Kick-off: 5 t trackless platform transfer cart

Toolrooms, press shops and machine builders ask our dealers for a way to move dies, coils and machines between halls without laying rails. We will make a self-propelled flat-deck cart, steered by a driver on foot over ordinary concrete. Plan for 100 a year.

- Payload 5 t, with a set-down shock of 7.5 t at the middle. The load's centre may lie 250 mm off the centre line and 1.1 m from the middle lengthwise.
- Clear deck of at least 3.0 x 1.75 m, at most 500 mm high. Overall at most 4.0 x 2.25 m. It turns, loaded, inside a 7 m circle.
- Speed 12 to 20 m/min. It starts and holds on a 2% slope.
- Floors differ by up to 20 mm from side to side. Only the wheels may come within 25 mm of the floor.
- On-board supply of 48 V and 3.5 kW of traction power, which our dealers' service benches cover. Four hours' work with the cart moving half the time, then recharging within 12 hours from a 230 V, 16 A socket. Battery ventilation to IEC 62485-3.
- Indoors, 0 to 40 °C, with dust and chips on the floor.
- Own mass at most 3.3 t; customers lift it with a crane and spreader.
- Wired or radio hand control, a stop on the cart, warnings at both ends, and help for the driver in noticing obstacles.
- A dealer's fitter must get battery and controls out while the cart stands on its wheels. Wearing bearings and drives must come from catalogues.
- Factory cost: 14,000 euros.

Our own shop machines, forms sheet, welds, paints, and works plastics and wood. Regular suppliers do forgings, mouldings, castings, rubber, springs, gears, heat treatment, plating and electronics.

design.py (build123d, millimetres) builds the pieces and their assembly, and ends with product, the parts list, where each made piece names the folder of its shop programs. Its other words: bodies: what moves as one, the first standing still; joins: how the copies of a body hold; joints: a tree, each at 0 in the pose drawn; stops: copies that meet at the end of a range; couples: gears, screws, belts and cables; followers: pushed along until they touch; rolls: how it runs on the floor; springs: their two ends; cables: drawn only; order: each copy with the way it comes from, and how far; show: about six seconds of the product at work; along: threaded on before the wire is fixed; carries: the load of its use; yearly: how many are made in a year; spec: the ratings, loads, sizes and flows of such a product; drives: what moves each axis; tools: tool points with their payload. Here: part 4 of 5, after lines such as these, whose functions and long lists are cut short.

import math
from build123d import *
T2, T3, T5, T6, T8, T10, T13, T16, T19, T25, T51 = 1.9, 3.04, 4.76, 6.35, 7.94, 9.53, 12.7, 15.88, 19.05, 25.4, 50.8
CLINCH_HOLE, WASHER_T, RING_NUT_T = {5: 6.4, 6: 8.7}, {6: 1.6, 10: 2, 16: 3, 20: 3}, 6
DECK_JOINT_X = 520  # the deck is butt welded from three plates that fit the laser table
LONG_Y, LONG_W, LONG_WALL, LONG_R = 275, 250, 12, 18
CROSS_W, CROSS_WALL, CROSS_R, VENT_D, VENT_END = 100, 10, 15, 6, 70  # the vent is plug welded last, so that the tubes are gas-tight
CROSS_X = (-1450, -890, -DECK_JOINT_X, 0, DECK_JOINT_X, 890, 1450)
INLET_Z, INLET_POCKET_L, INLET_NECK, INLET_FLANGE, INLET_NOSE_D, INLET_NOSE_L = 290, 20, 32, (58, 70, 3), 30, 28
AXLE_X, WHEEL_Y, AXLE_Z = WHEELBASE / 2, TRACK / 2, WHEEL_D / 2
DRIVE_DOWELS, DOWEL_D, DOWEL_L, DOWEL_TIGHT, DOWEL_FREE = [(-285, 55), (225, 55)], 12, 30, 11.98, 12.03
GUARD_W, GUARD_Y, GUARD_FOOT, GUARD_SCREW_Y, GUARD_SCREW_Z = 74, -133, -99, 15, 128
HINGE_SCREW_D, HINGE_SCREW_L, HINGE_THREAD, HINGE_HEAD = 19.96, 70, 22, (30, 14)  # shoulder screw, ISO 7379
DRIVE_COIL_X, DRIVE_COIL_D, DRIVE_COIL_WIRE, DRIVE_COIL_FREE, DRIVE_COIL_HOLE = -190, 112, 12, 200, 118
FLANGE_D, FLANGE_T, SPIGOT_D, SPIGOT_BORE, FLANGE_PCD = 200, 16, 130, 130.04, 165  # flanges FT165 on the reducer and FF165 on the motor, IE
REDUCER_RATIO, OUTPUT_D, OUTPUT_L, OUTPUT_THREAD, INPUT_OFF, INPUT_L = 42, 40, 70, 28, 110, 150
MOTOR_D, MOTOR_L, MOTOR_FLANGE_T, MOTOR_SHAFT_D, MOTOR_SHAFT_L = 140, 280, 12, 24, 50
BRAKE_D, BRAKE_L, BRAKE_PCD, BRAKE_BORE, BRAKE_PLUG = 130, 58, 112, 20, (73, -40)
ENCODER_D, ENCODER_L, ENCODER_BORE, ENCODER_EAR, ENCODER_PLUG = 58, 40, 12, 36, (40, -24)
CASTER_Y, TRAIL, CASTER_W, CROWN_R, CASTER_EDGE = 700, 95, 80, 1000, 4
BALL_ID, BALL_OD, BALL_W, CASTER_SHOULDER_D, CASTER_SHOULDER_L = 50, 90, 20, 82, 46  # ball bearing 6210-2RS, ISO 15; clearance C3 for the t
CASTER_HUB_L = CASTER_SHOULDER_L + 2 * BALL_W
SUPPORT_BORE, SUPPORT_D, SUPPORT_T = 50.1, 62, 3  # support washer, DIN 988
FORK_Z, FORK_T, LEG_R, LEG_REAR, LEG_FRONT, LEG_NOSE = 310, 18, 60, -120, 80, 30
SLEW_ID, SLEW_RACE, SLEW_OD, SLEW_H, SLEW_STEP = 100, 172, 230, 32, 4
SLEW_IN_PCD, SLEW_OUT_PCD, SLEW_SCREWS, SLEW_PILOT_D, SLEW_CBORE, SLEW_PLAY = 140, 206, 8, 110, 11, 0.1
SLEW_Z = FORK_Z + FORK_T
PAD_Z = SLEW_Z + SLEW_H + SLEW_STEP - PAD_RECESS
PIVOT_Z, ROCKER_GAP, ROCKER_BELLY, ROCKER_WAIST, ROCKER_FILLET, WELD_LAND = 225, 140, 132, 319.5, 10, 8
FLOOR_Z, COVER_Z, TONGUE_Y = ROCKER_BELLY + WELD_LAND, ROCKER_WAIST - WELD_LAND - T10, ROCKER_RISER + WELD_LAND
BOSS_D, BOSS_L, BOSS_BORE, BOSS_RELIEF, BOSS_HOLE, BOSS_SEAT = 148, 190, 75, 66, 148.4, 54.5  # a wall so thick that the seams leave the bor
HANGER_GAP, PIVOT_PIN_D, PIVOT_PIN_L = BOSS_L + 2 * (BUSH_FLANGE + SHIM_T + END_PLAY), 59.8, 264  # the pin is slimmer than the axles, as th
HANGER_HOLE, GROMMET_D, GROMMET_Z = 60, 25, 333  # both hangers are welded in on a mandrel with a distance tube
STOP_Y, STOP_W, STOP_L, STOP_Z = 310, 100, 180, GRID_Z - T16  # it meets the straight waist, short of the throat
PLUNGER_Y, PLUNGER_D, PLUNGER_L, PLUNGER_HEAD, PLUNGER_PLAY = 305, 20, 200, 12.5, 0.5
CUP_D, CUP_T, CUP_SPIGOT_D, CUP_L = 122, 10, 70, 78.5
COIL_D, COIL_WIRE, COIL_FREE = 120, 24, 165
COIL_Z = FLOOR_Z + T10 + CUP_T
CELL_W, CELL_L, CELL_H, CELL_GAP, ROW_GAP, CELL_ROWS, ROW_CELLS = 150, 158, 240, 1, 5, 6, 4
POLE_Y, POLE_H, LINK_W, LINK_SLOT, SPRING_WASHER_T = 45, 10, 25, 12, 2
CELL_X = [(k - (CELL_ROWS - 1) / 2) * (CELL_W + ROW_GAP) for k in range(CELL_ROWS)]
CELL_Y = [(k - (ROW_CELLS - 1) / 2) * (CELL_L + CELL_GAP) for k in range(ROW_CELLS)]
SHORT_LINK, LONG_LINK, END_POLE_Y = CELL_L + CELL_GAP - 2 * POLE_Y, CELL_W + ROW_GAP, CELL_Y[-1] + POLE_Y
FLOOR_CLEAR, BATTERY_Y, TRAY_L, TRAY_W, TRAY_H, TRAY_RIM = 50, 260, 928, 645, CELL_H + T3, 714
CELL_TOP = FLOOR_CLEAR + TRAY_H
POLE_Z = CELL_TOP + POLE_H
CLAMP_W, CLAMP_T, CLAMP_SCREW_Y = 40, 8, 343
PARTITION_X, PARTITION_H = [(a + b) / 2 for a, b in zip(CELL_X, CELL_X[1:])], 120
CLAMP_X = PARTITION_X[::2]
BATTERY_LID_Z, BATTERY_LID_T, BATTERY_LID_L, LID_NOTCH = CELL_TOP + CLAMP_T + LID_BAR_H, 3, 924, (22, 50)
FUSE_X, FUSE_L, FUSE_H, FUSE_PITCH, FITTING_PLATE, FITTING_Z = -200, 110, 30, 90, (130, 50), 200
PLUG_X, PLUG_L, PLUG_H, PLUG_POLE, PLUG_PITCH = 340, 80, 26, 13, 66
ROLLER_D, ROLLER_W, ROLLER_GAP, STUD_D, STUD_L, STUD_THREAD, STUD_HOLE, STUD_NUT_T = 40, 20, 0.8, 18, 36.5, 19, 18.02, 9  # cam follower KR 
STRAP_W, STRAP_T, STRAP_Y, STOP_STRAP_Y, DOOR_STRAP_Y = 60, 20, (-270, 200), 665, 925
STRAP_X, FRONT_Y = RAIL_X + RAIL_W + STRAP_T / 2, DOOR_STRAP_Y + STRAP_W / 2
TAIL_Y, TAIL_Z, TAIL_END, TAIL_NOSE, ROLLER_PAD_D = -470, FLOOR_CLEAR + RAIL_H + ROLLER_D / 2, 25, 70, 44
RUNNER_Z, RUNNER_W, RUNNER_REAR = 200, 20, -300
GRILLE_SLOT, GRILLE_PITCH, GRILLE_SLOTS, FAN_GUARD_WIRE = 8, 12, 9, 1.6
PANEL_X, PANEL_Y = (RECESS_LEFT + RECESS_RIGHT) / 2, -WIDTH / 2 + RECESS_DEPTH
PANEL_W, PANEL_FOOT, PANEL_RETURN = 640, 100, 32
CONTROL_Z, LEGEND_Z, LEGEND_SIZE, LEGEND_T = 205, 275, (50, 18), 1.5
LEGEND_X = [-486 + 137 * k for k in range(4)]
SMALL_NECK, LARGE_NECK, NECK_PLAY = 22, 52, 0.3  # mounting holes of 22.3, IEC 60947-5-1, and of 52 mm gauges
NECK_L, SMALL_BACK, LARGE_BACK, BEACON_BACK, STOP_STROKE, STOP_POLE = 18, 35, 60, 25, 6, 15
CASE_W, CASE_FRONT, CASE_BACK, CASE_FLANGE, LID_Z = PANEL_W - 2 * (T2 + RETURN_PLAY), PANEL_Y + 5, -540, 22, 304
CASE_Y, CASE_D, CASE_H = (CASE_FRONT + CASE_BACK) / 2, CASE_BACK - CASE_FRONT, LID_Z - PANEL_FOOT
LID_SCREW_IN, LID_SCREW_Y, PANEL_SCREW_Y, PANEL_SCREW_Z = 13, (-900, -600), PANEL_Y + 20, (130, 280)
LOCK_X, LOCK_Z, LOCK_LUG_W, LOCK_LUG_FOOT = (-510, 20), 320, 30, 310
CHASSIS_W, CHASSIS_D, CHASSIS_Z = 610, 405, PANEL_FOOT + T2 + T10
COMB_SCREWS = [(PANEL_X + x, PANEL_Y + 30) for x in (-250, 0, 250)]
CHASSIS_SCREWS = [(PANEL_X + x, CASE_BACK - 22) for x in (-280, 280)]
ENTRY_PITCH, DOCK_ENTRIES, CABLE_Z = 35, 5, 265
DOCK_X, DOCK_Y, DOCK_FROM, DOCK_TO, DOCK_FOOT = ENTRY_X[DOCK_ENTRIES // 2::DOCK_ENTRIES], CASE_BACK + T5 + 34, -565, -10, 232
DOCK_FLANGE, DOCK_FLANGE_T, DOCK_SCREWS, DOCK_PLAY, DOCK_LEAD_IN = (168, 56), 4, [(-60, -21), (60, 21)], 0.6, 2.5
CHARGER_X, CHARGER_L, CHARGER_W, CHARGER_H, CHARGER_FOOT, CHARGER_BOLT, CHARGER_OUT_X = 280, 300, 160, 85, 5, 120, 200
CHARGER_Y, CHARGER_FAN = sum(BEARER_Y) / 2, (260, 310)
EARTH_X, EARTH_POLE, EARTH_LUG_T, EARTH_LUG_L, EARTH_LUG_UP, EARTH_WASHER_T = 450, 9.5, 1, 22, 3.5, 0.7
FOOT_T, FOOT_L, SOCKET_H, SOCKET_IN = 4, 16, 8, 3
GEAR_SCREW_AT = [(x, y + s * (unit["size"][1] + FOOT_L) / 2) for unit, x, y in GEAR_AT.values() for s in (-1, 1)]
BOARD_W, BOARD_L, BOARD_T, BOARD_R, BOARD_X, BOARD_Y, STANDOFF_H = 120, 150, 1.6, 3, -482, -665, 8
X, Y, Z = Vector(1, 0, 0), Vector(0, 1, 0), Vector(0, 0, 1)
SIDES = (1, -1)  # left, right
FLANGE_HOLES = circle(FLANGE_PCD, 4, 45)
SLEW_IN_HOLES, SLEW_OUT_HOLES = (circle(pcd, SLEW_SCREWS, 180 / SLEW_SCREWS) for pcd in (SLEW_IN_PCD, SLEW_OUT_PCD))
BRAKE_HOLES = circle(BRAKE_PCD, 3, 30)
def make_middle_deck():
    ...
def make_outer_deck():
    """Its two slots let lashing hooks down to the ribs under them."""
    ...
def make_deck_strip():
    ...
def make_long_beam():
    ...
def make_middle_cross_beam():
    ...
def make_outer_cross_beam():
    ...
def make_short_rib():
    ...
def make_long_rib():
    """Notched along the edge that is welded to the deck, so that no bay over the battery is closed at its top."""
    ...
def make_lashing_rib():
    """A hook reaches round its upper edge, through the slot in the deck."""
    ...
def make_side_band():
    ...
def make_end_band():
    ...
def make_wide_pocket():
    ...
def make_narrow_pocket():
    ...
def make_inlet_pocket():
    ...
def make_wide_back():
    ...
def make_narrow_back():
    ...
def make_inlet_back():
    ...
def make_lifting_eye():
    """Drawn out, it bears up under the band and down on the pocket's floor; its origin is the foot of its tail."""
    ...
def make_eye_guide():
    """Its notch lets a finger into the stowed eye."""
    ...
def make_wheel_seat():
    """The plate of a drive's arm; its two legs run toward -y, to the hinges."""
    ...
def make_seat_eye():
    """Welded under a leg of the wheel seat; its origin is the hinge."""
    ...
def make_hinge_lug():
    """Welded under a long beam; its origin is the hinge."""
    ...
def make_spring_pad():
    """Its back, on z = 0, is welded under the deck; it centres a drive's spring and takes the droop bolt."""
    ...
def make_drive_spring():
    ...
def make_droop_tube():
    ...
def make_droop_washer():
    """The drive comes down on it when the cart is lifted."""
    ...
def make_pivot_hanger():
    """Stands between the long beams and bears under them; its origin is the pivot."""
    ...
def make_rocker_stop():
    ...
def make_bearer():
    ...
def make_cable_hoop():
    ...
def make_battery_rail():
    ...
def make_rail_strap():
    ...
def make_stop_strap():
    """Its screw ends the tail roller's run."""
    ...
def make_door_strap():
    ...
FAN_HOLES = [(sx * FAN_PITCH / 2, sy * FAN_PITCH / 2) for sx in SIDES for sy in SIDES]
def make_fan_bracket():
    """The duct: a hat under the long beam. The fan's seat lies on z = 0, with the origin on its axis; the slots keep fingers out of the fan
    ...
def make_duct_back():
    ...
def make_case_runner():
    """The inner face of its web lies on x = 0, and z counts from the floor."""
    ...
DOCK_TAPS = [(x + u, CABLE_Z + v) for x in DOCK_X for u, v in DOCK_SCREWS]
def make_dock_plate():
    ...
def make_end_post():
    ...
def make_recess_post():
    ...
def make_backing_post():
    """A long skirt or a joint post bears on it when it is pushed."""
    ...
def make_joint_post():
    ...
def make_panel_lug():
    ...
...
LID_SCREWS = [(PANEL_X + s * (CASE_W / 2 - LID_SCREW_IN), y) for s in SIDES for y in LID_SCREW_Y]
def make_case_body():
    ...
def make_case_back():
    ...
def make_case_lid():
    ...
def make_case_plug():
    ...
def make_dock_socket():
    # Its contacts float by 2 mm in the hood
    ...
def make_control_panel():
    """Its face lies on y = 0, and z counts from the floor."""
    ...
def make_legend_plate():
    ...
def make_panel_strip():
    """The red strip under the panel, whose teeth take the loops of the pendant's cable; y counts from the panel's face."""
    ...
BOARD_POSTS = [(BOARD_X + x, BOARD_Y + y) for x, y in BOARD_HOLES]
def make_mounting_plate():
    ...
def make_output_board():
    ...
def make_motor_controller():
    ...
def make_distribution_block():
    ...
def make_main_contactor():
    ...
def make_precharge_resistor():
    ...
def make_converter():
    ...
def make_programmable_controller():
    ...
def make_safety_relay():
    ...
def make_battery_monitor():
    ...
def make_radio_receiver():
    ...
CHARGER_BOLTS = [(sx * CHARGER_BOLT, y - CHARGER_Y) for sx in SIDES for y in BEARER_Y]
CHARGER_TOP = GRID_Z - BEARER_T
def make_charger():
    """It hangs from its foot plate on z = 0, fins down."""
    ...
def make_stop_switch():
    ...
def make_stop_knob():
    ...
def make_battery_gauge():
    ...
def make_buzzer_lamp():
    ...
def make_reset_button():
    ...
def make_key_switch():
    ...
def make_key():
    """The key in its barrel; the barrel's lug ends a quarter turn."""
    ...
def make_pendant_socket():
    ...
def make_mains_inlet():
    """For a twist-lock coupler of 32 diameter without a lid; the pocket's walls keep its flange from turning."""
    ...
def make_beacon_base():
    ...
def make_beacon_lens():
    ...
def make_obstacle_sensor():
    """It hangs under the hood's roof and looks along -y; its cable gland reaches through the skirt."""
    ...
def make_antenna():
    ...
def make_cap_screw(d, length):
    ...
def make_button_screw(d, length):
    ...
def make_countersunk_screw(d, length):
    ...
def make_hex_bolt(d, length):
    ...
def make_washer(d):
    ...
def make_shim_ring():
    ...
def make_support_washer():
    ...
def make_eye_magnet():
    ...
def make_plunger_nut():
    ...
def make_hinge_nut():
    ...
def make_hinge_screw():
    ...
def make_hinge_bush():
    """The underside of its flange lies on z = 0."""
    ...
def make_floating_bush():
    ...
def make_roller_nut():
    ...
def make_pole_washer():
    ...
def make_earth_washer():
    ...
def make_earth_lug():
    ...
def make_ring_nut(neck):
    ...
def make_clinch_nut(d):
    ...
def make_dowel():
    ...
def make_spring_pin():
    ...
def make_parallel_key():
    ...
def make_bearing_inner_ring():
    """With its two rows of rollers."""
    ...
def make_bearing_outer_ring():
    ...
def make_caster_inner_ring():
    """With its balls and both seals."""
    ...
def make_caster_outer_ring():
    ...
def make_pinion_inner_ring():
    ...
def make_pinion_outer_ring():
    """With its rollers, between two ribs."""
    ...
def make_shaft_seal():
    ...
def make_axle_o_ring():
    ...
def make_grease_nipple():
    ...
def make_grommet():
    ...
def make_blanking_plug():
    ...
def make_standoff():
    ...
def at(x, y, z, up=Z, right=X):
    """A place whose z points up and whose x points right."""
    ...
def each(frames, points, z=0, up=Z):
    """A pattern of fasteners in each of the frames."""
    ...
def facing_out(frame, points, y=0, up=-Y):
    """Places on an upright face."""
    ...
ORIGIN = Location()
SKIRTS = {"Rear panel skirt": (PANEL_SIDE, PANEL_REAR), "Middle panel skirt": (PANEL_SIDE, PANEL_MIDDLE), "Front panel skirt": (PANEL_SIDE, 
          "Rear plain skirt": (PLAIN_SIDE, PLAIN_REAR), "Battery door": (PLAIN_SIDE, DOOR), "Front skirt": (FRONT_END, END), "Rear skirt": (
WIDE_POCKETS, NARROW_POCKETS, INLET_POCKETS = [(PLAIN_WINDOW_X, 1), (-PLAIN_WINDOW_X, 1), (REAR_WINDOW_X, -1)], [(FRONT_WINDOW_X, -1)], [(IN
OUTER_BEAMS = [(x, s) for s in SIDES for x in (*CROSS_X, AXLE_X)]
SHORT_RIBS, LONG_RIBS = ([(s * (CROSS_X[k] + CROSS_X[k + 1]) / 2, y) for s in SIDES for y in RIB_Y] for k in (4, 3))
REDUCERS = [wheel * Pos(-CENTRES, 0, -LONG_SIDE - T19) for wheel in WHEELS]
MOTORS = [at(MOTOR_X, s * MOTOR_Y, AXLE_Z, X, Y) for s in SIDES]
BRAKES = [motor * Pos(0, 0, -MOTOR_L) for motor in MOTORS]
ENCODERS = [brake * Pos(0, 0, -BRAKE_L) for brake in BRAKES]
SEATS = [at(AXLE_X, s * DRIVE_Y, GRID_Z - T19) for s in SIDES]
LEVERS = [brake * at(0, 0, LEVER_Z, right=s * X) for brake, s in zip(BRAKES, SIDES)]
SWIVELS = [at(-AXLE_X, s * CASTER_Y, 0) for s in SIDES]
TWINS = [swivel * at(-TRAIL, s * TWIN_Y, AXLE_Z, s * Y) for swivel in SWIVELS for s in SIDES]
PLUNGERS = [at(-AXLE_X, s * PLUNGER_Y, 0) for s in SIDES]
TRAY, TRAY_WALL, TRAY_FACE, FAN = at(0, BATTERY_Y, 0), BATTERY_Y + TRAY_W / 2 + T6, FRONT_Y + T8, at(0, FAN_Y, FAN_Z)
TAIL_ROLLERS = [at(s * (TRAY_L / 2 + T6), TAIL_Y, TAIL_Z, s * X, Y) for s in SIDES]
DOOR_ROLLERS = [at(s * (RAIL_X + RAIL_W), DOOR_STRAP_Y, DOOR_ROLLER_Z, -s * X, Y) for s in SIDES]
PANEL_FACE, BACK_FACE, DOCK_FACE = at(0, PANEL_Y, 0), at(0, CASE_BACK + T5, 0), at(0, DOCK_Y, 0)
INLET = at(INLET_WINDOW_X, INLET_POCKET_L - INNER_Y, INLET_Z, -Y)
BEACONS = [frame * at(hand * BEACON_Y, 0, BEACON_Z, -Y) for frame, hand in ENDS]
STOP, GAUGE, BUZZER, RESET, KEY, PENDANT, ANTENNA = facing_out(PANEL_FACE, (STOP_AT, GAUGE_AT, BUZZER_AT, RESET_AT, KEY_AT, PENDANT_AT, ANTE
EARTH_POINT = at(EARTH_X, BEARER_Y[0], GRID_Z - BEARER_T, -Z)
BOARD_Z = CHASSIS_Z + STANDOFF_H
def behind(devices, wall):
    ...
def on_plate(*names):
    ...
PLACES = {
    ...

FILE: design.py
    "Dowel": [seat * Pos(x, s * y, -DOWEL_L / 2) for seat, s in zip(SEATS, SIDES) for x, y in DRIVE_DOWELS],
    "Gear guard": [at(AXLE_X, s * (WHEEL_Y + GUARD_Y), AXLE_Z) for s in SIDES],
    **{name: [at(AXLE_X, s * (WHEEL_Y + GUARD_Y + way * (GUARD_W + T2) / 2), AXLE_Z, -Y) for s in SIDES] for name, way in (("Guard side", 1), ("Guard back", -1))},
    "Gear shield": [at(AXLE_X, s * SHIELD_Y, AXLE_Z, -Y) for s in SIDES],
    "Blanking plug": [at(AXLE_X + SHIELD_ACCESS[0], s * (SHIELD_Y + T2 / 2), AXLE_Z + SHIELD_ACCESS[1], s * Y) for s in SIDES],
    "Guard screw": [at(AXLE_X + x + way * T2 / 2, s * (WHEEL_Y + GUARD_Y) + k * GUARD_SCREW_Y, AXLE_Z + GUARD_SCREW_Z, way * X, Y) for s in SIDES for x, way in zip(GUARD_X, (-1, 1)) for k in SIDES],
    "Reducer case": REDUCERS,
    "Reducer output": REDUCERS,
    "Reducer input": MOTORS,
    "Reducer screw": each(REDUCERS, FLANGE_HOLES, T19),
    "Motor stator": MOTORS,
    "Motor rotor": MOTORS,
    "Motor screw": each(MOTORS, FLANGE_HOLES, -MOTOR_FLANGE_T, -Z),
    "Brake magnet": BRAKES,
    "Brake disc": BRAKES,
    "Brake lever": LEVERS,
    "Brake screw": each(BRAKES, BRAKE_HOLES, -BRAKE_L, -Z),
    "Encoder case": ENCODERS,
    "Encoder disc": ENCODERS,
    "Encoder screw": each(ENCODERS, [(s * ENCODER_EAR, 0) for s in SIDES], -2, -Z),
    "Fork top": [swivel * Pos(0, 0, FORK_Z) for swivel in SWIVELS],
    **{name: [swivel * at(-TRAIL, 0, AXLE_Z, -Y) for swivel in SWIVELS] for name in ("Fork leg", "Short axle")},
    **{name: TWINS for name in ("Caster core", "Caster tread", "Caster spacer")},
    **{name: [twin * Pos(0, 0, s * (CASTER_SHOULDER_L + BALL_W) / 2) for twin in TWINS for s in SIDES] for name in ("Caster inner ring", "Caster outer ring")},
    **{name: [twin * Pos(0, 0, z) for twin in TWINS] for name, z in (("Support washer", -CASTER_HUB_L / 2 - SUPPORT_T), ("Axle washer", CASTER_HUB_L / 2), ("Axle bolt", CASTER_HUB_L / 2 + T10))},
    **{name: [swivel * Pos(0, 0, SLEW_Z) for swivel in SWIVELS] for name in ("Slewing inner ring", "Slewing outer ring")},
    "Fork screw": each(SWIVELS, SLEW_IN_HOLES, SLEW_Z + SLEW_H - SLEW_CBORE),
    "Pad screw": each(SWIVELS, SLEW_OUT_HOLES, PAD_Z + T51),
    "Caster pad": [swivel * at(0, 0, PAD_Z, right=-s * Y) for swivel, s in zip(SWIVELS, SIDES)],
    "Rocker plate": [at(-AXLE_X + s * (ROCKER_GAP + T19) / 2, 0, PIVOT_Z, X, Y) for s in SIDES],
    "Rocker floor": [at(-AXLE_X, 0, FLOOR_Z)],
    "Rocker cover": [at(-AXLE_X, 0, COVER_Z)],
    "Rocker boss": [at(-AXLE_X, 0, PIVOT_Z, X, -Z)],
    "Pivot bush": [at(-AXLE_X + s * BOSS_L / 2, 0, PIVOT_Z, s * X, -Z) for s in SIDES],
    "Grease nipple": [at(-AXLE_X, 0, PIVOT_Z - BOSS_D / 2, -Z)],
    "Spring cup": [plunger * at(0, 0, z, up) for z, up in ((COIL_Z - CUP_T, Z), (STOP_Z - PLUNGER_HEAD, -Z)) for plunger in PLUNGERS],
    **{name: [plunger * at(0, 0, z, up) for plunger in PLUNGERS] for name, z, up in (("Rocker spring", COIL_Z, Z), ("Plunger bolt", STOP_Z - PLUNGER_HEAD, Z), ("Plunger nut", FLOOR_Z, -Z))},
    "Tray pan": [TRAY * Pos(0, 0, FLOOR_CLEAR)],
    "Tray side": [at(s * (TRAY_L + T6) / 2, 0, 0, X, Y) for s in SIDES],
    "Tray partition": [TRAY * at(x, 0, FLOOR_CLEAR + T3 + PARTITION_H / 2, X, Y) for x in PARTITION_X],
    "Tray runner": [at(s * (TRAY_L / 2 + T6 + RUNNER_W / 2), FRONT_Y, RUNNER_Z + RUNNER_W / 2, -X, -Y) for s in SIDES],
    "Tray front": [at(0, TRAY_FACE, 0, -Y)],
    "Roller pad": behind(TAIL_ROLLERS, T6),
    **{name: TAIL_ROLLERS + DOOR_ROLLERS for name in ("Roller stud", "Roller ring")},
    "Roller nut": behind(TAIL_ROLLERS, T6 + T13) + behind(DOOR_ROLLERS, STRAP_T),
    "Tray stop screw": [at(s * (STRAP_X + STRAP_T / 2), STOP_STRAP_Y, TAIL_Z, s * X, Y) for s in SIDES],
    "Fitting plate": [at(FUSE_X, TRAY_WALL - T6 / 2, FITTING_Z, -Y)],
    "Tray clinch nut": each([TRAY], TRAY_CLINCH, CELL_TOP - T3, -Z),
    "Tray washer": facing_out(ORIGIN, TRAY_BOLTS, TRAY_FACE, Y),
    "Tray bolt": facing_out(ORIGIN, TRAY_BOLTS, TRAY_FACE + WASHER_T[10], Y),
    "Cell": [TRAY * at(x, y, FLOOR_CLEAR + T3, right=(-1) ** row * X) for row, x in enumerate(CELL_X) for y in CELL_Y],
    "Cell clamp": [TRAY * Pos(x, 0, CELL_TOP) for x in CLAMP_X],
    "Clamp washer": each([TRAY], CLAMP_SCREWS, CELL_TOP + CLAMP_T) + each([TRAY], BATTERY_LID_SCREWS, BATTERY_LID_Z + BATTERY_LID_T),
    "Clamp screw": each([TRAY], CLAMP_SCREWS, CELL_TOP + CLAMP_T + WASHER_T[6]),
    "Short link": [TRAY * at(x, (a + b) / 2, POLE_Z, right=Y) for x in CELL_X for a, b in zip(CELL_Y, CELL_Y[1:])],
    "Long link": [TRAY * Pos((a + b) / 2, -(-1) ** row * END_POLE_Y, POLE_Z) for row, (a, b) in enumerate(zip(CELL_X, CELL_X[1:]))],
    "Cable lug": [TRAY * Pos(x, END_POLE_Y, POLE_Z) for x in (CELL_X[0], CELL_X[-1])],
    **{name: [TRAY * Pos(x, y + s * POLE_Y, POLE_Z + T3 + z) for x in CELL_X for y in CELL_Y for s in SIDES] for name, z in (("Pole washer", 0), ("Pole bolt", SPRING_WASHER_T))},
    "Battery lid": [TRAY * Pos(0, 0, BATTERY_LID_Z)],
    "Lid bar": [TRAY * at(x, 0, CELL_TOP + CLAMP_T, right=Y) for x in CLAMP_X],
    "Lid spacer": [TRAY * at(x, y, CELL_TOP + CLAMP_T, right=Y) for x, y in BATTERY_LID_SCREWS],
    "Lid screw": each([TRAY], BATTERY_LID_SCREWS, BATTERY_LID_Z + BATTERY_LID_T + WASHER_T[6]),
    "Main fuse": [at(FUSE_X, TRAY_WALL, FITTING_Z, Y)],
    "Battery socket": [at(PLUG_X, TRAY_FACE, FITTING_Z, Y)],
    "Battery plug": [at(PLUG_X + PLUG_L, TRAY_FACE, FITTING_Z, Y, -X)],
    "Fitting screw": facing_out(at(FUSE_X, TRAY_WALL, FITTING_Z), FUSE_HOLES, 7, Y) + facing_out(ORIGIN, PLUG_TAPS, TRAY_FACE + 7, Y),
    "Fan housing": [FAN],
    "Fan impeller": [FAN],
    "Fan guard": [FAN * Pos(0, 0, -FAN_GUARD_WIRE)],
    "Fan screw": each([FAN], FAN_HOLES, -FAN_GUARD_WIRE, -Z),
    "Case body": [at(PANEL_X, CASE_Y, PANEL_FOOT)],
    "Case back": [BACK_FACE * at(PANEL_X, 0, PANEL_FOOT, -Y)],
    "Case lid": [at(PANEL_X, CASE_Y, LID_Z)],
    "Case clinch nut": each([ORIGIN], LID_SCREWS, LID_Z - T2, -Z) + [at(PANEL_X + s * (CASE_W / 2 - T2), PANEL_SCREW_Y, z, -s * X, Y) for s in SIDES for z in PANEL_SCREW_Z],
    "Case screw": each([ORIGIN], LID_SCREWS, LID_Z + T2) + [at(PANEL_X + s * PANEL_W / 2, PANEL_SCREW_Y, z, s * X, Y) for s in SIDES for z in PANEL_SCREW_Z],
    "Lock screw": facing_out(PANEL_FACE, [(x, LOCK_Z) for x in LOCK_X]),
    "Bearer screw": each([at(CHARGER_X, CHARGER_Y, CHARGER_TOP)], CHARGER_BOLTS, -CHARGER_FOOT, -Z),
    "Control panel": [PANEL_FACE * Pos(PANEL_X, 0, 0)],
    "Legend plate": facing_out(PANEL_FACE, [(x, LEGEND_Z) for x in LEGEND_X]),
    "Panel strip": [at(PANEL_X, PANEL_Y, PANEL_FOOT - T5)],
    "Strip screw": each([ORIGIN], COMB_SCREWS, PANEL_FOOT - T5, -Z),
    "Mounting plate": [at(PANEL_X, CASE_Y, PANEL_FOOT + T2)],
    "Plate screw": each([ORIGIN], CHASSIS_SCREWS, PANEL_FOOT, -Z),
    "Motor controller": on_plate("left driver", "right driver"),
    "Distribution block": on_plate("block"),
    "Main contactor": on_plate("first contactor", "second contactor"),
    "Precharge resistor": on_plate("resistor"),
    "Converter": on_plate("converter"),
    "Programmable controller": on_plate("plc"),
    "Safety relay": on_plate("safety"),
    "Battery monitor": on_plate("monitor"),
    "Radio receiver": on_plate("radio"),
    "Switchgear screw": each([ORIGIN], GEAR_SCREW_AT, CHASSIS_Z + FOOT_T),
    "Standoff": each([ORIGIN], BOARD_POSTS, CHASSIS_Z),
    "Output board": [at(BOARD_X, BOARD_Y, BOARD_Z)],
    "Board screw": each([ORIGIN], BOARD_POSTS, BOARD_Z + BOARD_T),
    **{name: facing_out(face, [(x, CABLE_Z) for x in DOCK_X], up=Y) for name, face in (("Case plug", BACK_FACE), ("Dock socket", DOCK_FACE))},
    "Dock screw": [place for face in (BACK_FACE, DOCK_FACE) for place in facing_out(face, DOCK_TAPS, DOCK_FLANGE_T, Y)],
    "Antenna": [ANTENNA],
    "Grommet": [at(-AXLE_X + s * (HANGER_GAP + T19) / 2 + T19 / 2, 0, GROMMET_Z, -X, Y) for s in SIDES],
    "Stop switch": [STOP],
    "Stop knob": [STOP],
    "Battery gauge": [GAUGE],
    "Buzzer lamp": [BUZZER],
    "Reset button": [RESET],
    "Key switch": [KEY],
    "Key": [KEY],
    "Pendant socket": [PENDANT],
    "Small ring nut": behind([BUZZER, RESET, KEY, PENDANT, ANTENNA], T2) + behind(BEACONS, T3),
    "Large ring nut": behind([STOP, GAUGE], T2),
    "Inlet ring nut": behind([INLET], T8),
    "Mains inlet": [INLET],
    **{name: [EARTH_POINT * Pos(0, 0, z)] for name, z in (("Earth lug", 0), ("Earth washer", EARTH_LUG_T), ("Earth screw", EARTH_LUG_T + EARTH_WASHER_T))},
    "Charger": [at(CHARGER_X, CHARGER_Y, CHARGER_TOP)],
}


def placed(name, piece):
    return [place * piece for place in PLACES[name]]


if __name__ == "__main__":
    assembly = Compound(children=[
        *placed("Middle deck", make_middle_deck()),  # Middle deck
        *placed("Outer deck", make_outer_deck()),  # Outer deck
        *placed("Deck strip", make_deck_strip()),  # Deck strip
        *placed("Long beam", make_long_beam()),  # Long beam
        *placed("Middle cross beam", make_middle_cross_beam()),  # Middle cross beam
        *placed("Outer cross beam", make_outer_cross_beam()),  # Outer cross beam
        *placed("Short rib", make_short_rib()),  # Short rib
        *placed("Long rib", make_long_rib()),  # Long rib
        *placed("Lashing rib", make_lashing_rib()),  # Lashing rib
        *placed("Side band", make_side_band()),  # Side band
        *placed("End band", make_end_band()),  # End band
        *placed("Wide pocket", make_wide_pocket()),  # Wide pocket
        *placed("Narrow pocket", make_narrow_pocket()),  # Narrow pocket
        *placed("Inlet pocket", make_inlet_pocket()),  # Inlet pocket
        *placed("Wide back", make_wide_back()),  # Wide back
        *placed("Narrow back", make_narrow_back()),  # Narrow back
        *placed("Inlet back", make_inlet_back()),  # Inlet back
        *placed("Eye guide", make_eye_guide()),  # Eye guide
        *placed("Lifting eye", make_lifting_eye()),  # Lifting eye
        *placed("Eye screw", make_cap_screw(10, 25)),  # Eye screw
        *placed("Eye magnet", make_eye_magnet()),  # Eye magnet
        *placed("Wheel seat", make_wheel_seat()),  # Wheel seat
        *placed("Seat eye", make_seat_eye()),  # Seat eye
        *placed("Hinge bush", make_hinge_bush()),  # Hinge bush
        *placed("Floating bush", make_floating_bush()),  # Floating bush
        *placed("Hinge lug", make_hinge_lug()),  # Hinge lug
        *placed("Hinge screw", make_hinge_screw()),  # Hinge screw
        *placed("Hinge washer", make_washer(20)),  # Hinge washer
        *placed("Hinge nut", make_hinge_nut()),  # Hinge nut
        *placed("Spring pad", make_spring_pad()),  # Spring pad
        *placed("Drive spring", make_drive_spring()),  # Drive spring
        *placed("Droop tube", make_droop_tube()),  # Droop tube
        *placed("Droop washer", make_droop_washer()),  # Droop washer
        *placed("Droop bolt", make_hex_bolt(16, 180)),  # Droop bolt
        *placed("Pivot hanger", make_pivot_hanger()),  # Pivot hanger
        *placed("Rocker stop", make_rocker_stop()),  # Rocker stop
        *placed("Bearer", make_bearer()),  # Bearer
        *placed("Cable hoop", make_cable_hoop()),  # Cable hoop
        *placed("Case runner", make_case_runner()),  # Case runner
        *placed("Panel lug", make_panel_lug()),  # Panel lug
        *placed("Dock plate", make_dock_plate()),  # Dock plate
        *placed("Fan bracket", make_fan_bracket()),  # Fan bracket
        *placed("Duct back", make_duct_back()),  # Duct back
        *placed("Rail strap", make_rail_strap()),  # Rail strap
        *placed("Stop strap", make_stop_strap()),  # Stop strap
        *placed("Door strap", make_door_strap()),  # Door strap
        *placed("Battery rail", make_battery_rail()),  # Battery rail
        *placed("End post", make_end_post()),  # End post
        *placed("Joint post", make_joint_post()),  # Joint post
        *placed("Recess post", make_recess_post()),  # Recess post
        *placed("Backing post", make_backing_post()),  # Backing post
        *placed("Door stop", make_door_stop()),  # Door stop
        *placed("Door stiffener", make_door_stiffener()),  # Door stiffener
        *placed("Rear panel skirt", make_rear_panel_skirt()),  # Rear panel skirt
        *placed("Middle panel skirt", make_middle_panel_skirt()),  # Middle panel skirt
        *placed("Front panel skirt", make_front_panel_skirt()),  # Front panel skirt
        *placed("Front plain skirt", make_front_plain_skirt()),  # Front plain skirt
        *placed("Rear plain skirt", make_rear_plain_skirt()),  # Rear plain skirt
        *placed("Battery door", make_battery_door()),  # Battery door
        *placed("Front skirt", make_front_skirt()),  # Front skirt
        *placed("Rear skirt", make_rear_skirt()),  # Rear skirt
        *placed("Skirt screw", make_button_screw(6, 12)),  # Skirt screw
        *placed("Corner cover", make_corner_cover()),  # Corner cover
        *placed("Corner plate", make_corner_plate()),  # Corner plate
        *placed("Corner rib", make_corner_rib()),  # Corner rib
        *placed("Deck screw", make_countersunk_screw(8, 20)),  # Deck screw
        *placed("Sensor hood", make_sensor_hood()),  # Sensor hood
        *placed("Obstacle sensor", make_obstacle_sensor()),  # Obstacle sensor
        *placed("Sensor screw", make_button_screw(4, 20)),  # Sensor screw
        *placed("Hood screw", make_button_screw(5, 10)),  # Hood screw
        *placed("Hood clinch nut", make_clinch_nut(5)),  # Hood clinch nut
        *placed("Beacon base", make_beacon_base()),  # Beacon base
        *placed("Beacon lens", make_beacon_lens()),  # Beacon lens
        *placed("Wheel core", make_wheel_core()),  # Wheel core
        *placed("Tread", make_tread()),  # Tread
        *placed("Bearing inner ring", make_bearing_inner_ring()),  # Bearing inner ring
        *placed("Bearing outer ring", make_bearing_outer_ring()),  # Bearing outer ring
        *placed("Bearing spacer", make_bearing_spacer()),  # Bearing spacer
        *placed("Shaft seal", make_shaft_seal()),  # Shaft seal
        *placed("Short sleeve", make_short_sleeve()),  # Short sleeve
        *placed("Long sleeve", make_long_sleeve()),  # Long sleeve
        *placed("Axle O-ring", make_axle_o_ring()),  # Axle O-ring
        *placed("Shim ring", make_shim_ring()),  # Shim ring
        *placed("Long axle", make_long_axle()),  # Long axle
        *placed("Pivot pin", make_pivot_pin()),  # Pivot pin
        *placed("Keeper plate", make_keeper_plate()),  # Keeper plate
        *placed("Keeper bolt", make_hex_bolt(12, 25)),  # Keeper bolt
        *placed("Wheel gear", make_wheel_gear()),  # Wheel gear
        *placed("Gear screw", make_cap_screw(10, 70)),  # Gear screw
        *placed("Spring pin", make_spring_pin()),  # Spring pin

        *placed("Pinion", make_pinion()),  # Pinion
        *placed("Parallel key", make_parallel_key()),  # Parallel key
        *placed("Pinion journal", make_pinion_journal()),  # Pinion journal
        *placed("Pinion inner ring", make_pinion_inner_ring()),  # Pinion inner ring
        *placed("Pinion outer ring", make_pinion_outer_ring()),  # Pinion outer ring
        *placed("Pinion washer", make_pinion_washer()),  # Pinion washer
        *placed("Pinion bolt", make_countersunk_screw(12, 50)),  # Pinion bolt
        *placed("Inner cheek", make_inner_cheek()),  # Inner cheek
        *placed("Outer cheek", make_outer_cheek()),  # Outer cheek
        *placed("Bearing plate", make_bearing_plate()),  # Bearing plate
        *placed("Drive tie", make_drive_tie()),  # Drive tie
        *placed("Drive top", make_drive_top()),  # Drive top
        *placed("Drive washer", make_washer(16)),  # Drive washer
        *placed("Drive bolt", make_hex_bolt(16, 35)),  # Drive bolt
        *placed("Dowel", make_dowel()),  # Dowel
        *placed("Gear guard", make_gear_guard()),  # Gear guard
        *placed("Guard side", make_guard_side()),  # Guard side
        *placed("Guard back", make_guard_back()),  # Guard back
        *placed("Gear shield", make_gear_shield()),  # Gear shield
        *placed("Blanking plug", make_blanking_plug()),  # Blanking plug
        *placed("Guard screw", make_button_screw(6, 12)),  # Guard screw
        *placed("Reducer case", make_reducer_case()),  # Reducer case
        *placed("Reducer output", make_reducer_output()),  # Reducer output
        *placed("Reducer input", make_reducer_input()),  # Reducer input
        *placed("Reducer screw", make_button_screw(10, 35)),  # Reducer screw
        *placed("Motor stator", make_motor_stator()),  # Motor stator
        *placed("Motor rotor", make_motor_rotor()),  # Motor rotor
        *placed("Motor screw", make_cap_screw(10, 25)),  # Motor screw
        *placed("Brake magnet", make_brake_magnet()),  # Brake magnet
        *placed("Brake disc", make_brake_disc()),  # Brake disc
        *placed("Brake lever", make_brake_lever()),  # Brake lever
        *placed("Brake screw", make_cap_screw(6, 70)),  # Brake screw
        *placed("Encoder case", make_encoder_case()),  # Encoder case
        *placed("Encoder disc", make_encoder_disc()),  # Encoder disc
        *placed("Encoder screw", make_cap_screw(4, 10)),  # Encoder screw
        *placed("Fork top", make_fork_top()),  # Fork top
        *placed("Fork leg", make_fork_leg()),  # Fork leg
        *placed("Short axle", make_short_axle()),  # Short axle
        *placed("Caster core", make_caster_core()),  # Caster core
        *placed("Caster tread", make_caster_tread()),  # Caster tread
        *placed("Caster spacer", make_caster_spacer()),  # Caster spacer
        *placed("Caster inner ring", make_caster_inner_ring()),  # Caster inner ring
        *placed("Caster outer ring", make_caster_outer_ring()),  # Caster outer ring
        *placed("Support washer", make_support_washer()),  # Support washer
        *placed("Axle washer", make_axle_washer()),  # Axle washer
        *placed("Axle bolt", make_hex_bolt(16, 40)),  # Axle bolt
        *placed("Slewing inner ring", make_slewing_inner_ring()),  # Slewing inner ring
        *placed("Slewing outer ring", make_slewing_outer_ring()),  # Slewing outer ring
        *placed("Fork screw", make_cap_screw(10, 35)),  # Fork screw
        *placed("Pad screw", make_cap_screw(10, 70)),  # Pad screw
        *placed("Caster pad", make_caster_pad()),  # Caster pad
        *placed("Rocker plate", make_rocker_plate()),  # Rocker plate
        *placed("Rocker floor", make_rocker_floor()),  # Rocker floor
        *placed("Rocker cover", make_rocker_cover()),  # Rocker cover
        *placed("Rocker boss", make_rocker_boss()),  # Rocker boss
        *placed("Pivot bush", make_pivot_bush()),  # Pivot bush
        *placed("Grease nipple", make_grease_nipple()),  # Grease nipple
        *placed("Spring cup", make_spring_cup()),  # Spring cup
        *placed("Rocker spring", make_rocker_spring()),  # Rocker spring
        *placed("Plunger bolt", make_hex_bolt(PLUNGER_D, PLUNGER_L)),  # Plunger bolt
        *placed("Plunger nut", make_plunger_nut()),  # Plunger nut
        *placed("Tray pan", make_tray_pan()),  # Tray pan
        *placed("Tray side", make_tray_side()),  # Tray side
        *placed("Tray partition", make_tray_partition()),  # Tray partition
        *placed("Tray runner", make_tray_runner()),  # Tray runner
        *placed("Tray front", make_tray_front()),  # Tray front
        *placed("Roller pad", make_roller_pad()),  # Roller pad
        *placed("Roller stud", make_roller_stud()),  # Roller stud
        *placed("Roller ring", make_roller_ring()),  # Roller ring
        *placed("Roller nut", make_roller_nut()),  # Roller nut
        *placed("Tray stop screw", make_cap_screw(16, 40)),  # Tray stop screw
        *placed("Fitting plate", make_fitting_plate()),  # Fitting plate
        *placed("Tray clinch nut", make_clinch_nut(6)),  # Tray clinch nut
        *placed("Tray washer", make_washer(10)),  # Tray washer
        *placed("Tray bolt", make_hex_bolt(10, 30)),  # Tray bolt
        *placed("Cell", make_cell()),  # Cell
        *placed("Cell clamp", make_cell_clamp()),  # Cell clamp
        *placed("Clamp washer", make_washer(6)),  # Clamp washer
        *placed("Clamp screw", make_cap_screw(6, 20)),  # Clamp screw
        *placed("Short link", make_short_link()),  # Short link
        *placed("Long link", make_long_link()),  # Long link
        *placed("Cable lug", make_cable_lug()),  # Cable lug
        *placed("Pole washer", make_pole_washer()),  # Pole washer
        *placed("Pole bolt", make_hex_bolt(8, 16)),  # Pole bolt
        *placed("Battery lid", make_battery_lid()),  # Battery lid
        *placed("Lid bar", make_lid_bar()),  # Lid bar
        *placed("Lid spacer", make_lid_spacer()),  # Lid spacer
        *placed("Lid screw", make_button_screw(6, 40)),  # Lid screw
        *placed("Main fuse", make_main_fuse()),  # Main fuse
        *placed("Battery socket", make_battery_socket()),  # Battery socket
        *placed("Battery plug", make_battery_plug()),  # Battery plug
        *placed("Fitting screw", make_button_screw(5, 12)),  # Fitting screw
        *placed("Fan housing", make_fan_housing()),  # Fan housing
        *placed("Fan impeller", make_fan_impeller()),  # Fan impeller
        *placed("Fan guard", make_fan_guard()),  # Fan guard
        *placed("Fan screw", make_button_screw(4, 30)),  # Fan screw
        *placed("Case body", make_case_body()),  # Case body
        *placed("Case back", make_case_back()),  # Case back
        *placed("Case lid", make_case_lid()),  # Case lid
        *placed("Case clinch nut", make_clinch_nut(5)),  # Case clinch nut
        *placed("Case screw", make_button_screw(5, 8)),  # Case screw
        *placed("Lock screw", make_button_screw(6, 12)),  # Lock screw
        *placed("Bearer screw", make_cap_screw(8, 20)),  # Bearer screw
        *placed("Control panel", make_control_panel()),  # Control panel
        *placed("Legend plate", make_legend_plate()),  # Legend plate
        *placed("Panel strip", make_panel_strip()),  # Panel strip
        *placed("Strip screw", make_button_screw(5, 16)),  # Strip screw
        *placed("Mounting plate", make_mounting_plate()),  # Mounting plate
        *placed("Plate screw", make_button_screw(5, 10)),  # Plate screw
        *placed("Motor controller", make_motor_controller()),  # Motor controller
        *placed("Distribution block", make_distribution_block()),  # Distribution block
        *placed("Main contactor", make_main_contactor()),  # Main contactor
        *placed("Precharge resistor", make_precharge_resistor()),  # Precharge resistor
        *placed("Converter", make_converter()),  # Converter
        *placed("Programmable controller", make_programmable_controller()),  # Programmable controller
        *placed("Safety relay", make_safety_relay()),  # Safety relay
        *placed("Battery monitor", make_battery_monitor()),  # Battery monitor
        *placed("Radio receiver", make_radio_receiver()),  # Radio receiver
        *placed("Switchgear screw", make_cap_screw(4, 12)),  # Switchgear screw
        *placed("Standoff", make_standoff()),  # Standoff
        *placed("Output board", make_output_board()),  # Output board
        *placed("Board screw", make_cap_screw(3, 6)),  # Board screw
        *placed("Case plug", make_case_plug()),  # Case plug
        *placed("Dock socket", make_dock_socket()),  # Dock socket
        *placed("Dock screw", make_button_screw(5, 8)),  # Dock screw
        *placed("Antenna", make_antenna()),  # Antenna
        *placed("Grommet", make_grommet()),  # Grommet
        *placed("Stop switch", make_stop_switch()),  # Stop switch
        *placed("Stop knob", make_stop_knob()),  # Stop knob
        *placed("Battery gauge", make_battery_gauge()),  # Battery gauge
        *placed("Buzzer lamp", make_buzzer_lamp()),  # Buzzer lamp
        *placed("Reset button", make_reset_button()),  # Reset button
        *placed("Key switch", make_key_switch()),  # Key switch
        *placed("Key", make_key()),  # Key
        *placed("Pendant socket", make_pendant_socket()),  # Pendant socket
        *placed("Small ring nut", make_ring_nut(SMALL_NECK)),  # Small ring nut
        *placed("Large ring nut", make_ring_nut(LARGE_NECK)),  # Large ring nut
        *placed("Inlet ring nut", make_ring_nut(INLET_NECK)),  # Inlet ring nut
        *placed("Mains inlet", make_mains_inlet()),  # Mains inlet
        *placed("Earth lug", make_earth_lug()),  # Earth lug
        *placed("Earth washer", make_earth_washer()),  # Earth washer
        *placed("Earth screw", make_cap_screw(6, 12)),  # Earth screw
        *placed("Charger", make_charger()),  # Charger
    ])


# ---------------------------------------------------------------- pieces

YELLOW, DARK, GREY, RED, STEEL, ZINC = "#ffc81e paint", "#33363a paint", "#d3d5d8 paint", "#b3161c paint", "steel", "zinc steel"
S235, S355, DC01 = "mild steel S235", "structural steel S355", "steel DC01"


def made(material, finish, *names):
    return {name: {"folder": name.lower().replace(" ", "_"), "material": material, "finish": finish} for name in names}


def bought(what, finish, grams, material="mild steel S235", **more):
    return {"bought": what, "finish": finish, "material": material, "grams": grams, **more}


def thread(d, pitch, start, end, male=False):
    return {"male": male, "d": d, "pitch": pitch, "from": list(start), "to": list(end)}


def neck(d):
    return [thread(d, 1.5, (0, 0, 0), (0, 0, -NECK_L), male=True)]


REDUCER = "helical-bevel gearbox reducer 42:1, 820 Nm, flange FT165, shaft 40 x 70"
MOTOR = "DC traction motor 48 V 1750 W, 1500 rpm, IP44"
BRAKE = "spring-applied brake 16 Nm with self-returning hand release, coil 24 V 30 W"
ENCODER = "hollow-shaft encoder 58 mm, 48 pulses, 24 V"
BEARING = "spherical roller bearing 22212, 60 x 110 x 28"
BALL_BEARING = "sealed ball bearing 6210-2RS C3, 50 x 90 x 20"
PINION_BEARING = "cylindrical roller bearing NU 1007 C3, 35 x 62 x 14"
ROLLER = "sealed cam follower needle roller bearing KR 40, stud M18 x 1.5"
BLOWER = "brushless axial fan 120 x 120 x 25, 24 V 5 W, 150 m3/h in free air, with tacho output, IP55"
SLEWING = "sealed four-point slewing ring bearing 100 x 230 x 36"
BEACON = "LED warning beacon with buzzer 24 V 3 W, IP65"
DISCONNECT = "emergency stop and battery disconnect switch 80 V 250 A, push-pull, with two auxiliary contacts"
KEY_SWITCH = "key switch 22 mm, two positions, 60 V 2 A"
CONNECTOR = "keyed two-pole battery connector pair 175 A"
PIECES = {
    **made(S235, YELLOW, "Middle deck", "Outer deck", "Deck strip", "Short rib", "Long rib", "Side band", "End band", "Wide back", "Narrow back", "Inlet back", "Eye guide", "Rocker stop", "Bearer", "Cable hoop",
           "Case runner", "Panel lug", "Dock plate", "Fan bracket", "Duct back", "Rail strap", "Stop strap", "Door strap", "End post", "Joint post", "Recess post", "Backing post", "Door stop", "Door stiffener", *SKIRTS,
           "Corner cover", "Corner plate", "Corner rib", "Sensor hood"),
    **made(S355, YELLOW, "Long beam", "Middle cross beam", "Outer cross beam", "Wide pocket", "Narrow pocket", "Inlet pocket", "Lashing rib", "Hinge lug", "Spring pad", "Pivot hanger", "Battery rail"),
    **made(S355, DARK, "Lifting eye", "Wheel seat", "Seat eye", "Inner cheek", "Outer cheek", "Bearing plate", "Drive tie", "Drive top", "Fork top", "Fork leg", "Caster pad", "Rocker plate", "Rocker boss", "Tray runner"),
    **made(S235, DARK, "Rocker floor", "Rocker cover", "Tray pan", "Tray side", "Tray partition", "Tray front", "Roller pad", "Fitting plate"),
    **made(S355, ZINC, "Keeper plate", "Pinion washer", "Axle washer", "Droop tube", "Droop washer"),
    **made(S235, RED, "Panel strip"),
    **made(DC01, GREY, "Case body", "Case lid", "Control panel"),
    **made(S235, GREY, "Case back"),
    **made("cast steel", DARK, "Wheel core", "Caster core"),
    **made("rubber PU", "#b8623a rubber", "Tread", "Caster tread"),  # polyurethane, AU to ISO 1629, 95 Shore A, poured hot and cured on the core
    **made("steel C45", "blackened steel", "Bearing spacer", "Caster spacer", "Short sleeve", "Long sleeve", "Spring cup"),
    **made("alloy steel 42CrMo4", "blackened steel", "Long axle", "Pivot pin", "Short axle", "Pinion journal"),
    **made("case-hardening steel 16MnCr5", "blackened steel", "Wheel gear", "Pinion"),
    **made("copper", "tin", "Short link", "Long link"),
    **made("phenolic laminate", "#7a4a26 plastic", "Cell clamp"),
    **made("aluminium 5052-H32", "aluminium", "Mounting plate"),
    **made("ABS", "#f5c518 plastic", "Legend plate"),
    **made("ABS V0", "#3a3d42 plastic", "Battery lid", "Lid bar", "Lid spacer"),
    **made("FR4", "green plastic", "Output board"),
    **made(DC01, DARK, "Gear guard", "Guard side", "Guard back", "Gear shield"),
    **{name: {"bought": size, "finish": ZINC} for name, size in {
        "Skirt screw": "ISO7380 M6x12", "Deck screw": "ISO10642 M8x20", "Sensor screw": "ISO7380 M4x20", "Hood screw": "ISO7380 M5x10", "Hood clinch nut": "CLINCH M5", "Keeper bolt": "ISO4017 M12x25", "Gear screw": "ISO4762 M10x70",
        "Pinion bolt": "ISO10642 M12x50", "Drive washer": "ISO7089 M16", "Drive bolt": "ISO4017 M16x35", "Dowel": "ISO2338 12x30", "Guard screw": "ISO7380 M6x12", "Reducer screw": "ISO7380 M10x35",
        "Motor screw": "ISO4762 M10x25", "Brake screw": "ISO4762 M6x70", "Encoder screw": "ISO4762 M4x10", "Fork screw": "ISO4762 M10x35", "Pad screw": "ISO4762 M10x70", "Tray clinch nut": "CLINCH M6",
        "Tray bolt": "ISO4017 M10x30", "Clamp washer": "ISO7089 M6", "Clamp screw": "ISO4762 M6x20", "Pole bolt": "ISO4017 M8x16", "Fitting screw": "ISO7380 M5x12", "Case clinch nut": "CLINCH M5", "Case screw": "ISO7380 M5x8",
        "Bearer screw": "ISO4762 M8x20", "Strip screw": "ISO7380 M5x16", "Plate screw": "ISO7380 M5x10", "Switchgear screw": "ISO4762 M4x12", "Board screw": "ISO4762 M3x6", "Earth screw": "ISO4762 M6x12", "Eye screw": "ISO4762 M10x25",
        "Eye magnet": "MAGNET 15x5", "Axle bolt": "ISO4017 M16x40", "Plunger bolt": "ISO4017 M20x200", "Plunger nut": "ISO7040 M20", "Tray stop screw": "ISO4762 M16x40", "Tray washer": "ISO7089 M10",
        "Lid screw": "ISO7380 M6x40", "Fan screw": "ISO7380 M4x30", "Lock screw": "ISO7380 M6x12", "Dock screw": "ISO7380 M5x8", "Hinge washer": "ISO7089 M20", "Hinge nut": "ISO7040 M16", "Droop bolt": "ISO4017 M16x180"}.items()},
    "Bearing inner ring": bought(BEARING, STEEL, 700, "bearing steel 100Cr6"),
    "Bearing outer ring": bought(BEARING, STEEL, 450, "bearing steel 100Cr6"),
    "Caster inner ring": bought(BALL_BEARING, STEEL, 280, "bearing steel 100Cr6"),
    "Caster outer ring": bought(BALL_BEARING, STEEL, 190, "bearing steel 100Cr6"),
    "Pinion inner ring": bought(PINION_BEARING, STEEL, 45, "bearing steel 100Cr6"),
    "Pinion outer ring": bought(PINION_BEARING, STEEL, 115, "bearing steel 100Cr6"),
    "Hinge bush": bought("flanged wrapped plain bearing bush ISO 3547, 20 x 23 x 11.5, lined with PTFE", "bronze", 12, "phosphor bronze"),
    "Floating bush": bought("wrapped plain bearing bush ISO 3547, 20 x 23 x 25, lined with PTFE", "bronze", 19, "phosphor bronze"),
    "Pivot bush": bought("flanged bronze plain bearing bush ISO 4379, 60 x 75 x 60", "bronze", 905, "phosphor bronze"),
    "Hinge screw": bought("shoulder screw ISO 7379 20 x 70, M16", "blackened steel", 280, "alloy steel 42CrMo4", threads=[thread(16, 2, (0, 0, -HINGE_SCREW_L), (0, 0, -HINGE_SCREW_L - HINGE_THREAD), male=True)]),
    "Drive spring": bought(f"compression spring, wire {DRIVE_COIL_WIRE}, outside {DRIVE_COIL_D}, free length {DRIVE_COIL_FREE}, 5.5 active coils, ground ends, 38 N/mm", "black paint", 2100, "spring steel"),
    "Shim ring": bought("shim ring DIN 988 60 x 75 x 2", STEEL, 25),
    "Support washer": bought("support washer DIN 988 S 50 x 62 x 3", STEEL, 25, "spring steel"),
    "Rocker spring": bought(f"compression spring, wire {COIL_WIRE}, outside {COIL_D}, free length {COIL_FREE}, 3.5 active coils, ground ends, 1050 N/mm", "black paint", 5400, "spring steel"),
    "Roller stud": bought(ROLLER, STEEL, 150, "bearing steel 100Cr6", threads=[thread(STUD_D, 1.5, (0, 0, STUD_THREAD - STUD_L), (0, 0, -STUD_L), male=True)]),
    "Roller ring": bought(ROLLER, STEEL, 100, "bearing steel 100Cr6"),
    "Roller nut": bought("thin hexagon nut ISO 8675 M18 x 1.5", ZINC, 27, threads=[thread(STUD_D, 1.5, (0, 0, 0), (0, 0, STUD_NUT_T))]),
    "Fan housing": bought(BLOWER, "black plastic", 170, "PBT-GF30 V0"),
    "Fan impeller": bought(BLOWER, "black plastic", 60, "PBT-GF30 V0"),
    "Fan guard": bought("wire finger guard for a 120 mm fan", ZINC, 35),
    "Shaft seal": bought("radial shaft seal DIN 3760 A 75 x 110 x 10", "black rubber", 60, "rubber NBR"),
    "Axle O-ring": {"bought": "ORING 60x2.5"},
    "Spring pin": bought("spring pin ISO 8752 10 x 40", "blackened steel", 15, "spring steel"),
    "Parallel key": bought("parallel key DIN 6885 A 12 x 8 x 63", STEEL, 45, "steel C45"),
    "Grease nipple": bought("grease nipple DIN 71412 A M8 x 1", ZINC, 6, threads=[thread(8, 1, (0, 0, 0), (0, 0, -6), male=True)]),
    "Reducer case": bought(REDUCER, "#3d6b9a paint", 25000, "cast iron", threads=[thread(10, 1.5, (x, y, 0), (x, y, -FLANGE_T)) for x, y in FLANGE_HOLES]
                           + [thread(10, 1.5, (-INPUT_L, y, z - INPUT_OFF), (FLANGE_T - INPUT_L, y, z - INPUT_OFF)) for y, z in FLANGE_HOLES]),
    "Reducer output": bought(REDUCER, STEEL, 6000, "alloy steel 42CrMo4", threads=[thread(12, 1.75, (0, 0, OUTPUT_L), (0, 0, OUTPUT_L - OUTPUT_THREAD))]),
    "Reducer input": bought(REDUCER, STEEL, 1000, "alloy steel 42CrMo4"),
    "Motor stator": bought(MOTOR, "#26282b paint", 20000, threads=[thread(6, 1, (x, y, -MOTOR_L), (x, y, 16 - MOTOR_L)) for x, y in BRAKE_HOLES]),
    "Motor rotor": bought(MOTOR, "copper", 10000),
    "Brake magnet": bought(BRAKE, ZINC, 2900, threads=[thread(4, 0.7, (s * ENCODER_EAR, 0, -BRAKE_L), (s * ENCODER_EAR, 0, 12 - BRAKE_L)) for s in SIDES]),
    "Brake disc": bought(BRAKE, "#4a3b30 plastic", 350),
    "Brake lever": bought(BRAKE, ZINC, 330),
    "Encoder case": bought(ENCODER, "aluminium", 220, "aluminium 6061-T6"),
    "Encoder disc": bought(ENCODER, STEEL, 50),
    "Slewing inner ring": bought(SLEWING, STEEL, 3800, "alloy steel 42CrMo4"),
    "Slewing outer ring": bought(SLEWING, STEEL, 4300, "alloy steel 42CrMo4", threads=[thread(10, 1.5, (x, y, SLEW_H + SLEW_STEP), (x, y, SLEW_STEP)) for x, y in SLEW_OUT_HOLES]),
    "Cell": bought("sealed lead-acid traction battery cell 2 V 250 Ah", "#2f8f4e plastic", 16500, "ABS", threads=[thread(8, 1.25, (0, s * POLE_Y, CELL_H + POLE_H), (0, s * POLE_Y, CELL_H + POLE_H - 16)) for s in SIDES]),
    "Cable lug": bought("crimped cable lug 25 mm2 for M8, with shrink sleeve", "tin", 25, "copper"),
    "Pole washer": bought("conical spring washer DIN 6796 8", ZINC, 3, "spring steel"),  # drawn as pressed flat
    "Earth washer": bought("serrated lock washer DIN 6798 A 6.4", ZINC, 0.4, "spring steel"),
    "Earth lug": bought("crimped ring terminal 2.5 mm2 for M6", "tin", 2, "copper"),
    "Main fuse": bought("covered fuse holder with fuse 80 V 125 A", "black plastic", 180, "PA6-GF30 V0"),
    "Battery socket": bought(CONNECTOR, "#2a5db0 plastic", 130, "PC V0"),
    "Battery plug": bought(CONNECTOR, "#2a5db0 plastic", 130, "PC V0"),
    "Motor controller": bought("DC motor controller 48 V, 60 A continuous, 120 A peak, with encoder input", "#26282b paint", 1500, "aluminium A380"),
    "Distribution block": bought("covered two-pole distribution terminal block 160 A with fused taps", "#8b8f94 plastic", 550, "PA6-GF30 V0"),
    "Main contactor": bought("DC contactor 48 V 125 A with mirror contact, coil 24 V 10 W with varistor", "black plastic", 450, "PA6-GF30 V0"),
    "Precharge resistor": bought("aluminium-housed wirewound resistor 22 ohms 50 W", "aluminium", 60, "aluminium 6063-T6"),
    "Converter": bought("DC-DC converter 48 V to 24 V 10 A, with enable input", "aluminium", 550, "aluminium 6063-T6"),
    "Programmable controller": bought("programmable logic controller 24 V 6 W, relay outputs, CAN", "#4a5560 plastic", 420, "PC-ABS V0"),
    "Safety relay": bought("programmable two-channel safety relay 24 V 4 W, 16 inputs, test outputs, four monitored contacts 6 A, manual reset", "#f0c400 plastic", 480, "PC-ABS V0"),
    "Battery monitor": bought("battery management monitor 48 V 1 W", "#2a5db0 plastic", 120, "PC-ABS V0"),
    "Radio receiver": bought("radio remote control receiver 433 MHz, 24 V 2 W, with two monitored stop contacts", "#e07818 plastic", 220, "PC-ABS V0"),
    "Antenna": bought("low-profile panel antenna 433 MHz for metal faces", "#d3d5d8 plastic", 70, "ASA", threads=neck(SMALL_NECK)),
    "Case plug": bought("keyed blind-mate connector, plug half, five modules for power to 125 A and signals", "#8b8f94 plastic", 260, "PA6-GF30 V0"),
    "Dock socket": bought("keyed blind-mate connector, floating socket half, five modules for power to 125 A and signals", "#8b8f94 plastic", 300, "PA6-GF30 V0"),
    "Charger": bought("sealed on-board battery charger, 230 V in, 48 V 35 A out, earthed, fused, with drive interlock, and 24 V fan output with tacho input", "aluminium", 6500, "aluminium A380"),
    "Standoff": bought("hexagon standoff M3 x 8, male and female", "brass", 2, "brass C360", threads=[thread(3, 0.5, (0, 0, 0), (0, 0, -6), male=True), thread(3, 0.5, (0, 0, STANDOFF_H), (0, 0, STANDOFF_H - 6))]),
    "Blanking plug": bought("snap-in blanking plug for a hole of 20", "black plastic", 1, "LDPE"),
    "Grommet": bought("rubber grommet for a hole of 25", "black rubber", 8, "rubber EPDM"),
    "Stop switch": bought(DISCONNECT, "#d3d5d8 plastic", 420, "PA6-GF30 V0", threads=neck(LARGE_NECK)),
    "Stop knob": bought(DISCONNECT, "#c8161c plastic", 50, "PA6"),
    "Battery gauge": bought("battery voltmeter gauge 52 mm, 48 V", "black plastic", 90, "ABS", threads=neck(LARGE_NECK)),
    "Buzzer lamp": bought("red LED pilot lamp with buzzer 22 mm, 24 V 1 W", "#c8161c plastic", 35, "PC", threads=neck(SMALL_NECK)),
    "Reset button": bought("push button 22 mm, 24 V 2 A", "black plastic", 35, "PA6", threads=neck(SMALL_NECK)),
    "Key switch": bought(KEY_SWITCH, "chrome", 70, "zinc", threads=neck(SMALL_NECK)),
    "Key": bought(KEY_SWITCH, "nickel", 20, "nickel silver"),
    "Pendant socket": bought("keyed 12-pole pendant socket 22 mm with bridging cap", "black plastic", 60, "PA6", threads=neck(SMALL_NECK)),  # pendant, tow box and radio handset are carried loose
    "Mains inlet": bought("twist-lock mains appliance inlet 230 V 16 A, two poles and earth, IP65", "black plastic", 60, "PA6 V0", threads=neck(INLET_NECK)),
    "Beacon base": bought(BEACON, "black plastic", 110, "ABS", threads=neck(SMALL_NECK)),
    "Beacon lens": bought(BEACON, "#9a2a26 plastic", 60, "PC"),
    "Obstacle sensor": bought("diffuse photoelectric sensor 0.3 to 3 m, 24 V, PNP with test input, IP66", "black plastic", 90, "ABS"),
    "Small ring nut": bought("ring nut M22 x 1.5", "black plastic", 3, "PA6-GF30", threads=[thread(SMALL_NECK, 1.5, (0, 0, 0), (0, 0, RING_NUT_T))]),
    "Inlet ring nut": bought("ring nut M32 x 1.5", "black plastic", 4, "PA6-GF30", threads=[thread(INLET_NECK, 1.5, (0, 0, 0), (0, 0, RING_NUT_T))]),
    "Large ring nut": bought("ring nut M52 x 1.5", "black plastic", 7, "PA6-GF30", threads=[thread(LARGE_NECK, 1.5, (0, 0, 0), (0, 0, RING_NUT_T))]),
}


def every(*names):
    return [f"{name}-{k + 1}" for name in names for k in range(len(PLACES[name]))]


def share(k, of, *names):
    """The k-th of so many equal shares of the copies of each piece."""
    return [copy for name in names for copy in every(name)[k * len(PLACES[name]) // of:(k + 1) * len(PLACES[name]) // of]]


def one(name, k=0):
    return f"{name}-{k + 1}"


# ---------------------------------------------------------------- joins

def deck_over(x):
    return one("Middle deck") if abs(x) < DECK_JOINT_X else one("Outer deck", x < 0)


def outer_beam(x, side):
    return one("Outer cross beam", OUTER_BEAMS.index((x, side)))


def cross_beam_at(x, y):
    return outer_beam(x, 1 if y > 0 else -1) if y else one("Middle cross beam", CROSS_X.index(x))


def grid_over(x, y):
    """The beam or rib whose underside lies over a place."""
    station = min(CROSS_X, key=lambda station: abs(station - x))
    if abs(abs(y) - LONG_Y) < LONG_W / 2:
        return one("Long beam", y < 0)
    if abs(station - x) < CROSS_W / 2:
        return cross_beam_at(station, y if abs(y) > LONG_Y else 0)
    return one("Short rib", SHORT_RIBS.index(min(SHORT_RIBS, key=lambda rib: math.dist(rib, (x, y)))))


def tie(kind, copy, *others):
    return [[copy, other, kind] for other in others]


def point(place, x=0, y=0, z=0):
    return (place * Pos(x, y, z)).position


def spots(*names):
    """Each copy with its place."""
    return zip(every(*names), [place for name in names for place in PLACES[name]])


POCKETS = list(zip(every("Wide pocket", "Narrow pocket", "Inlet pocket"), every("Wide back", "Narrow back", "Inlet back"), WIDE_POCKETS + NARROW_POCKETS + INLET_POCKETS))
STRAPS = ("Rail strap", "Stop strap", "Door strap")

# Plate and sections are MAG welded, the deck's butt seams ground flush; thin sheet is TIG stitched.
# The screws of wheels, axles, drives and casters carry a locking patch, DIN 267-27
JOINS = tie("weld", one("Middle deck"), *every("Outer deck"))
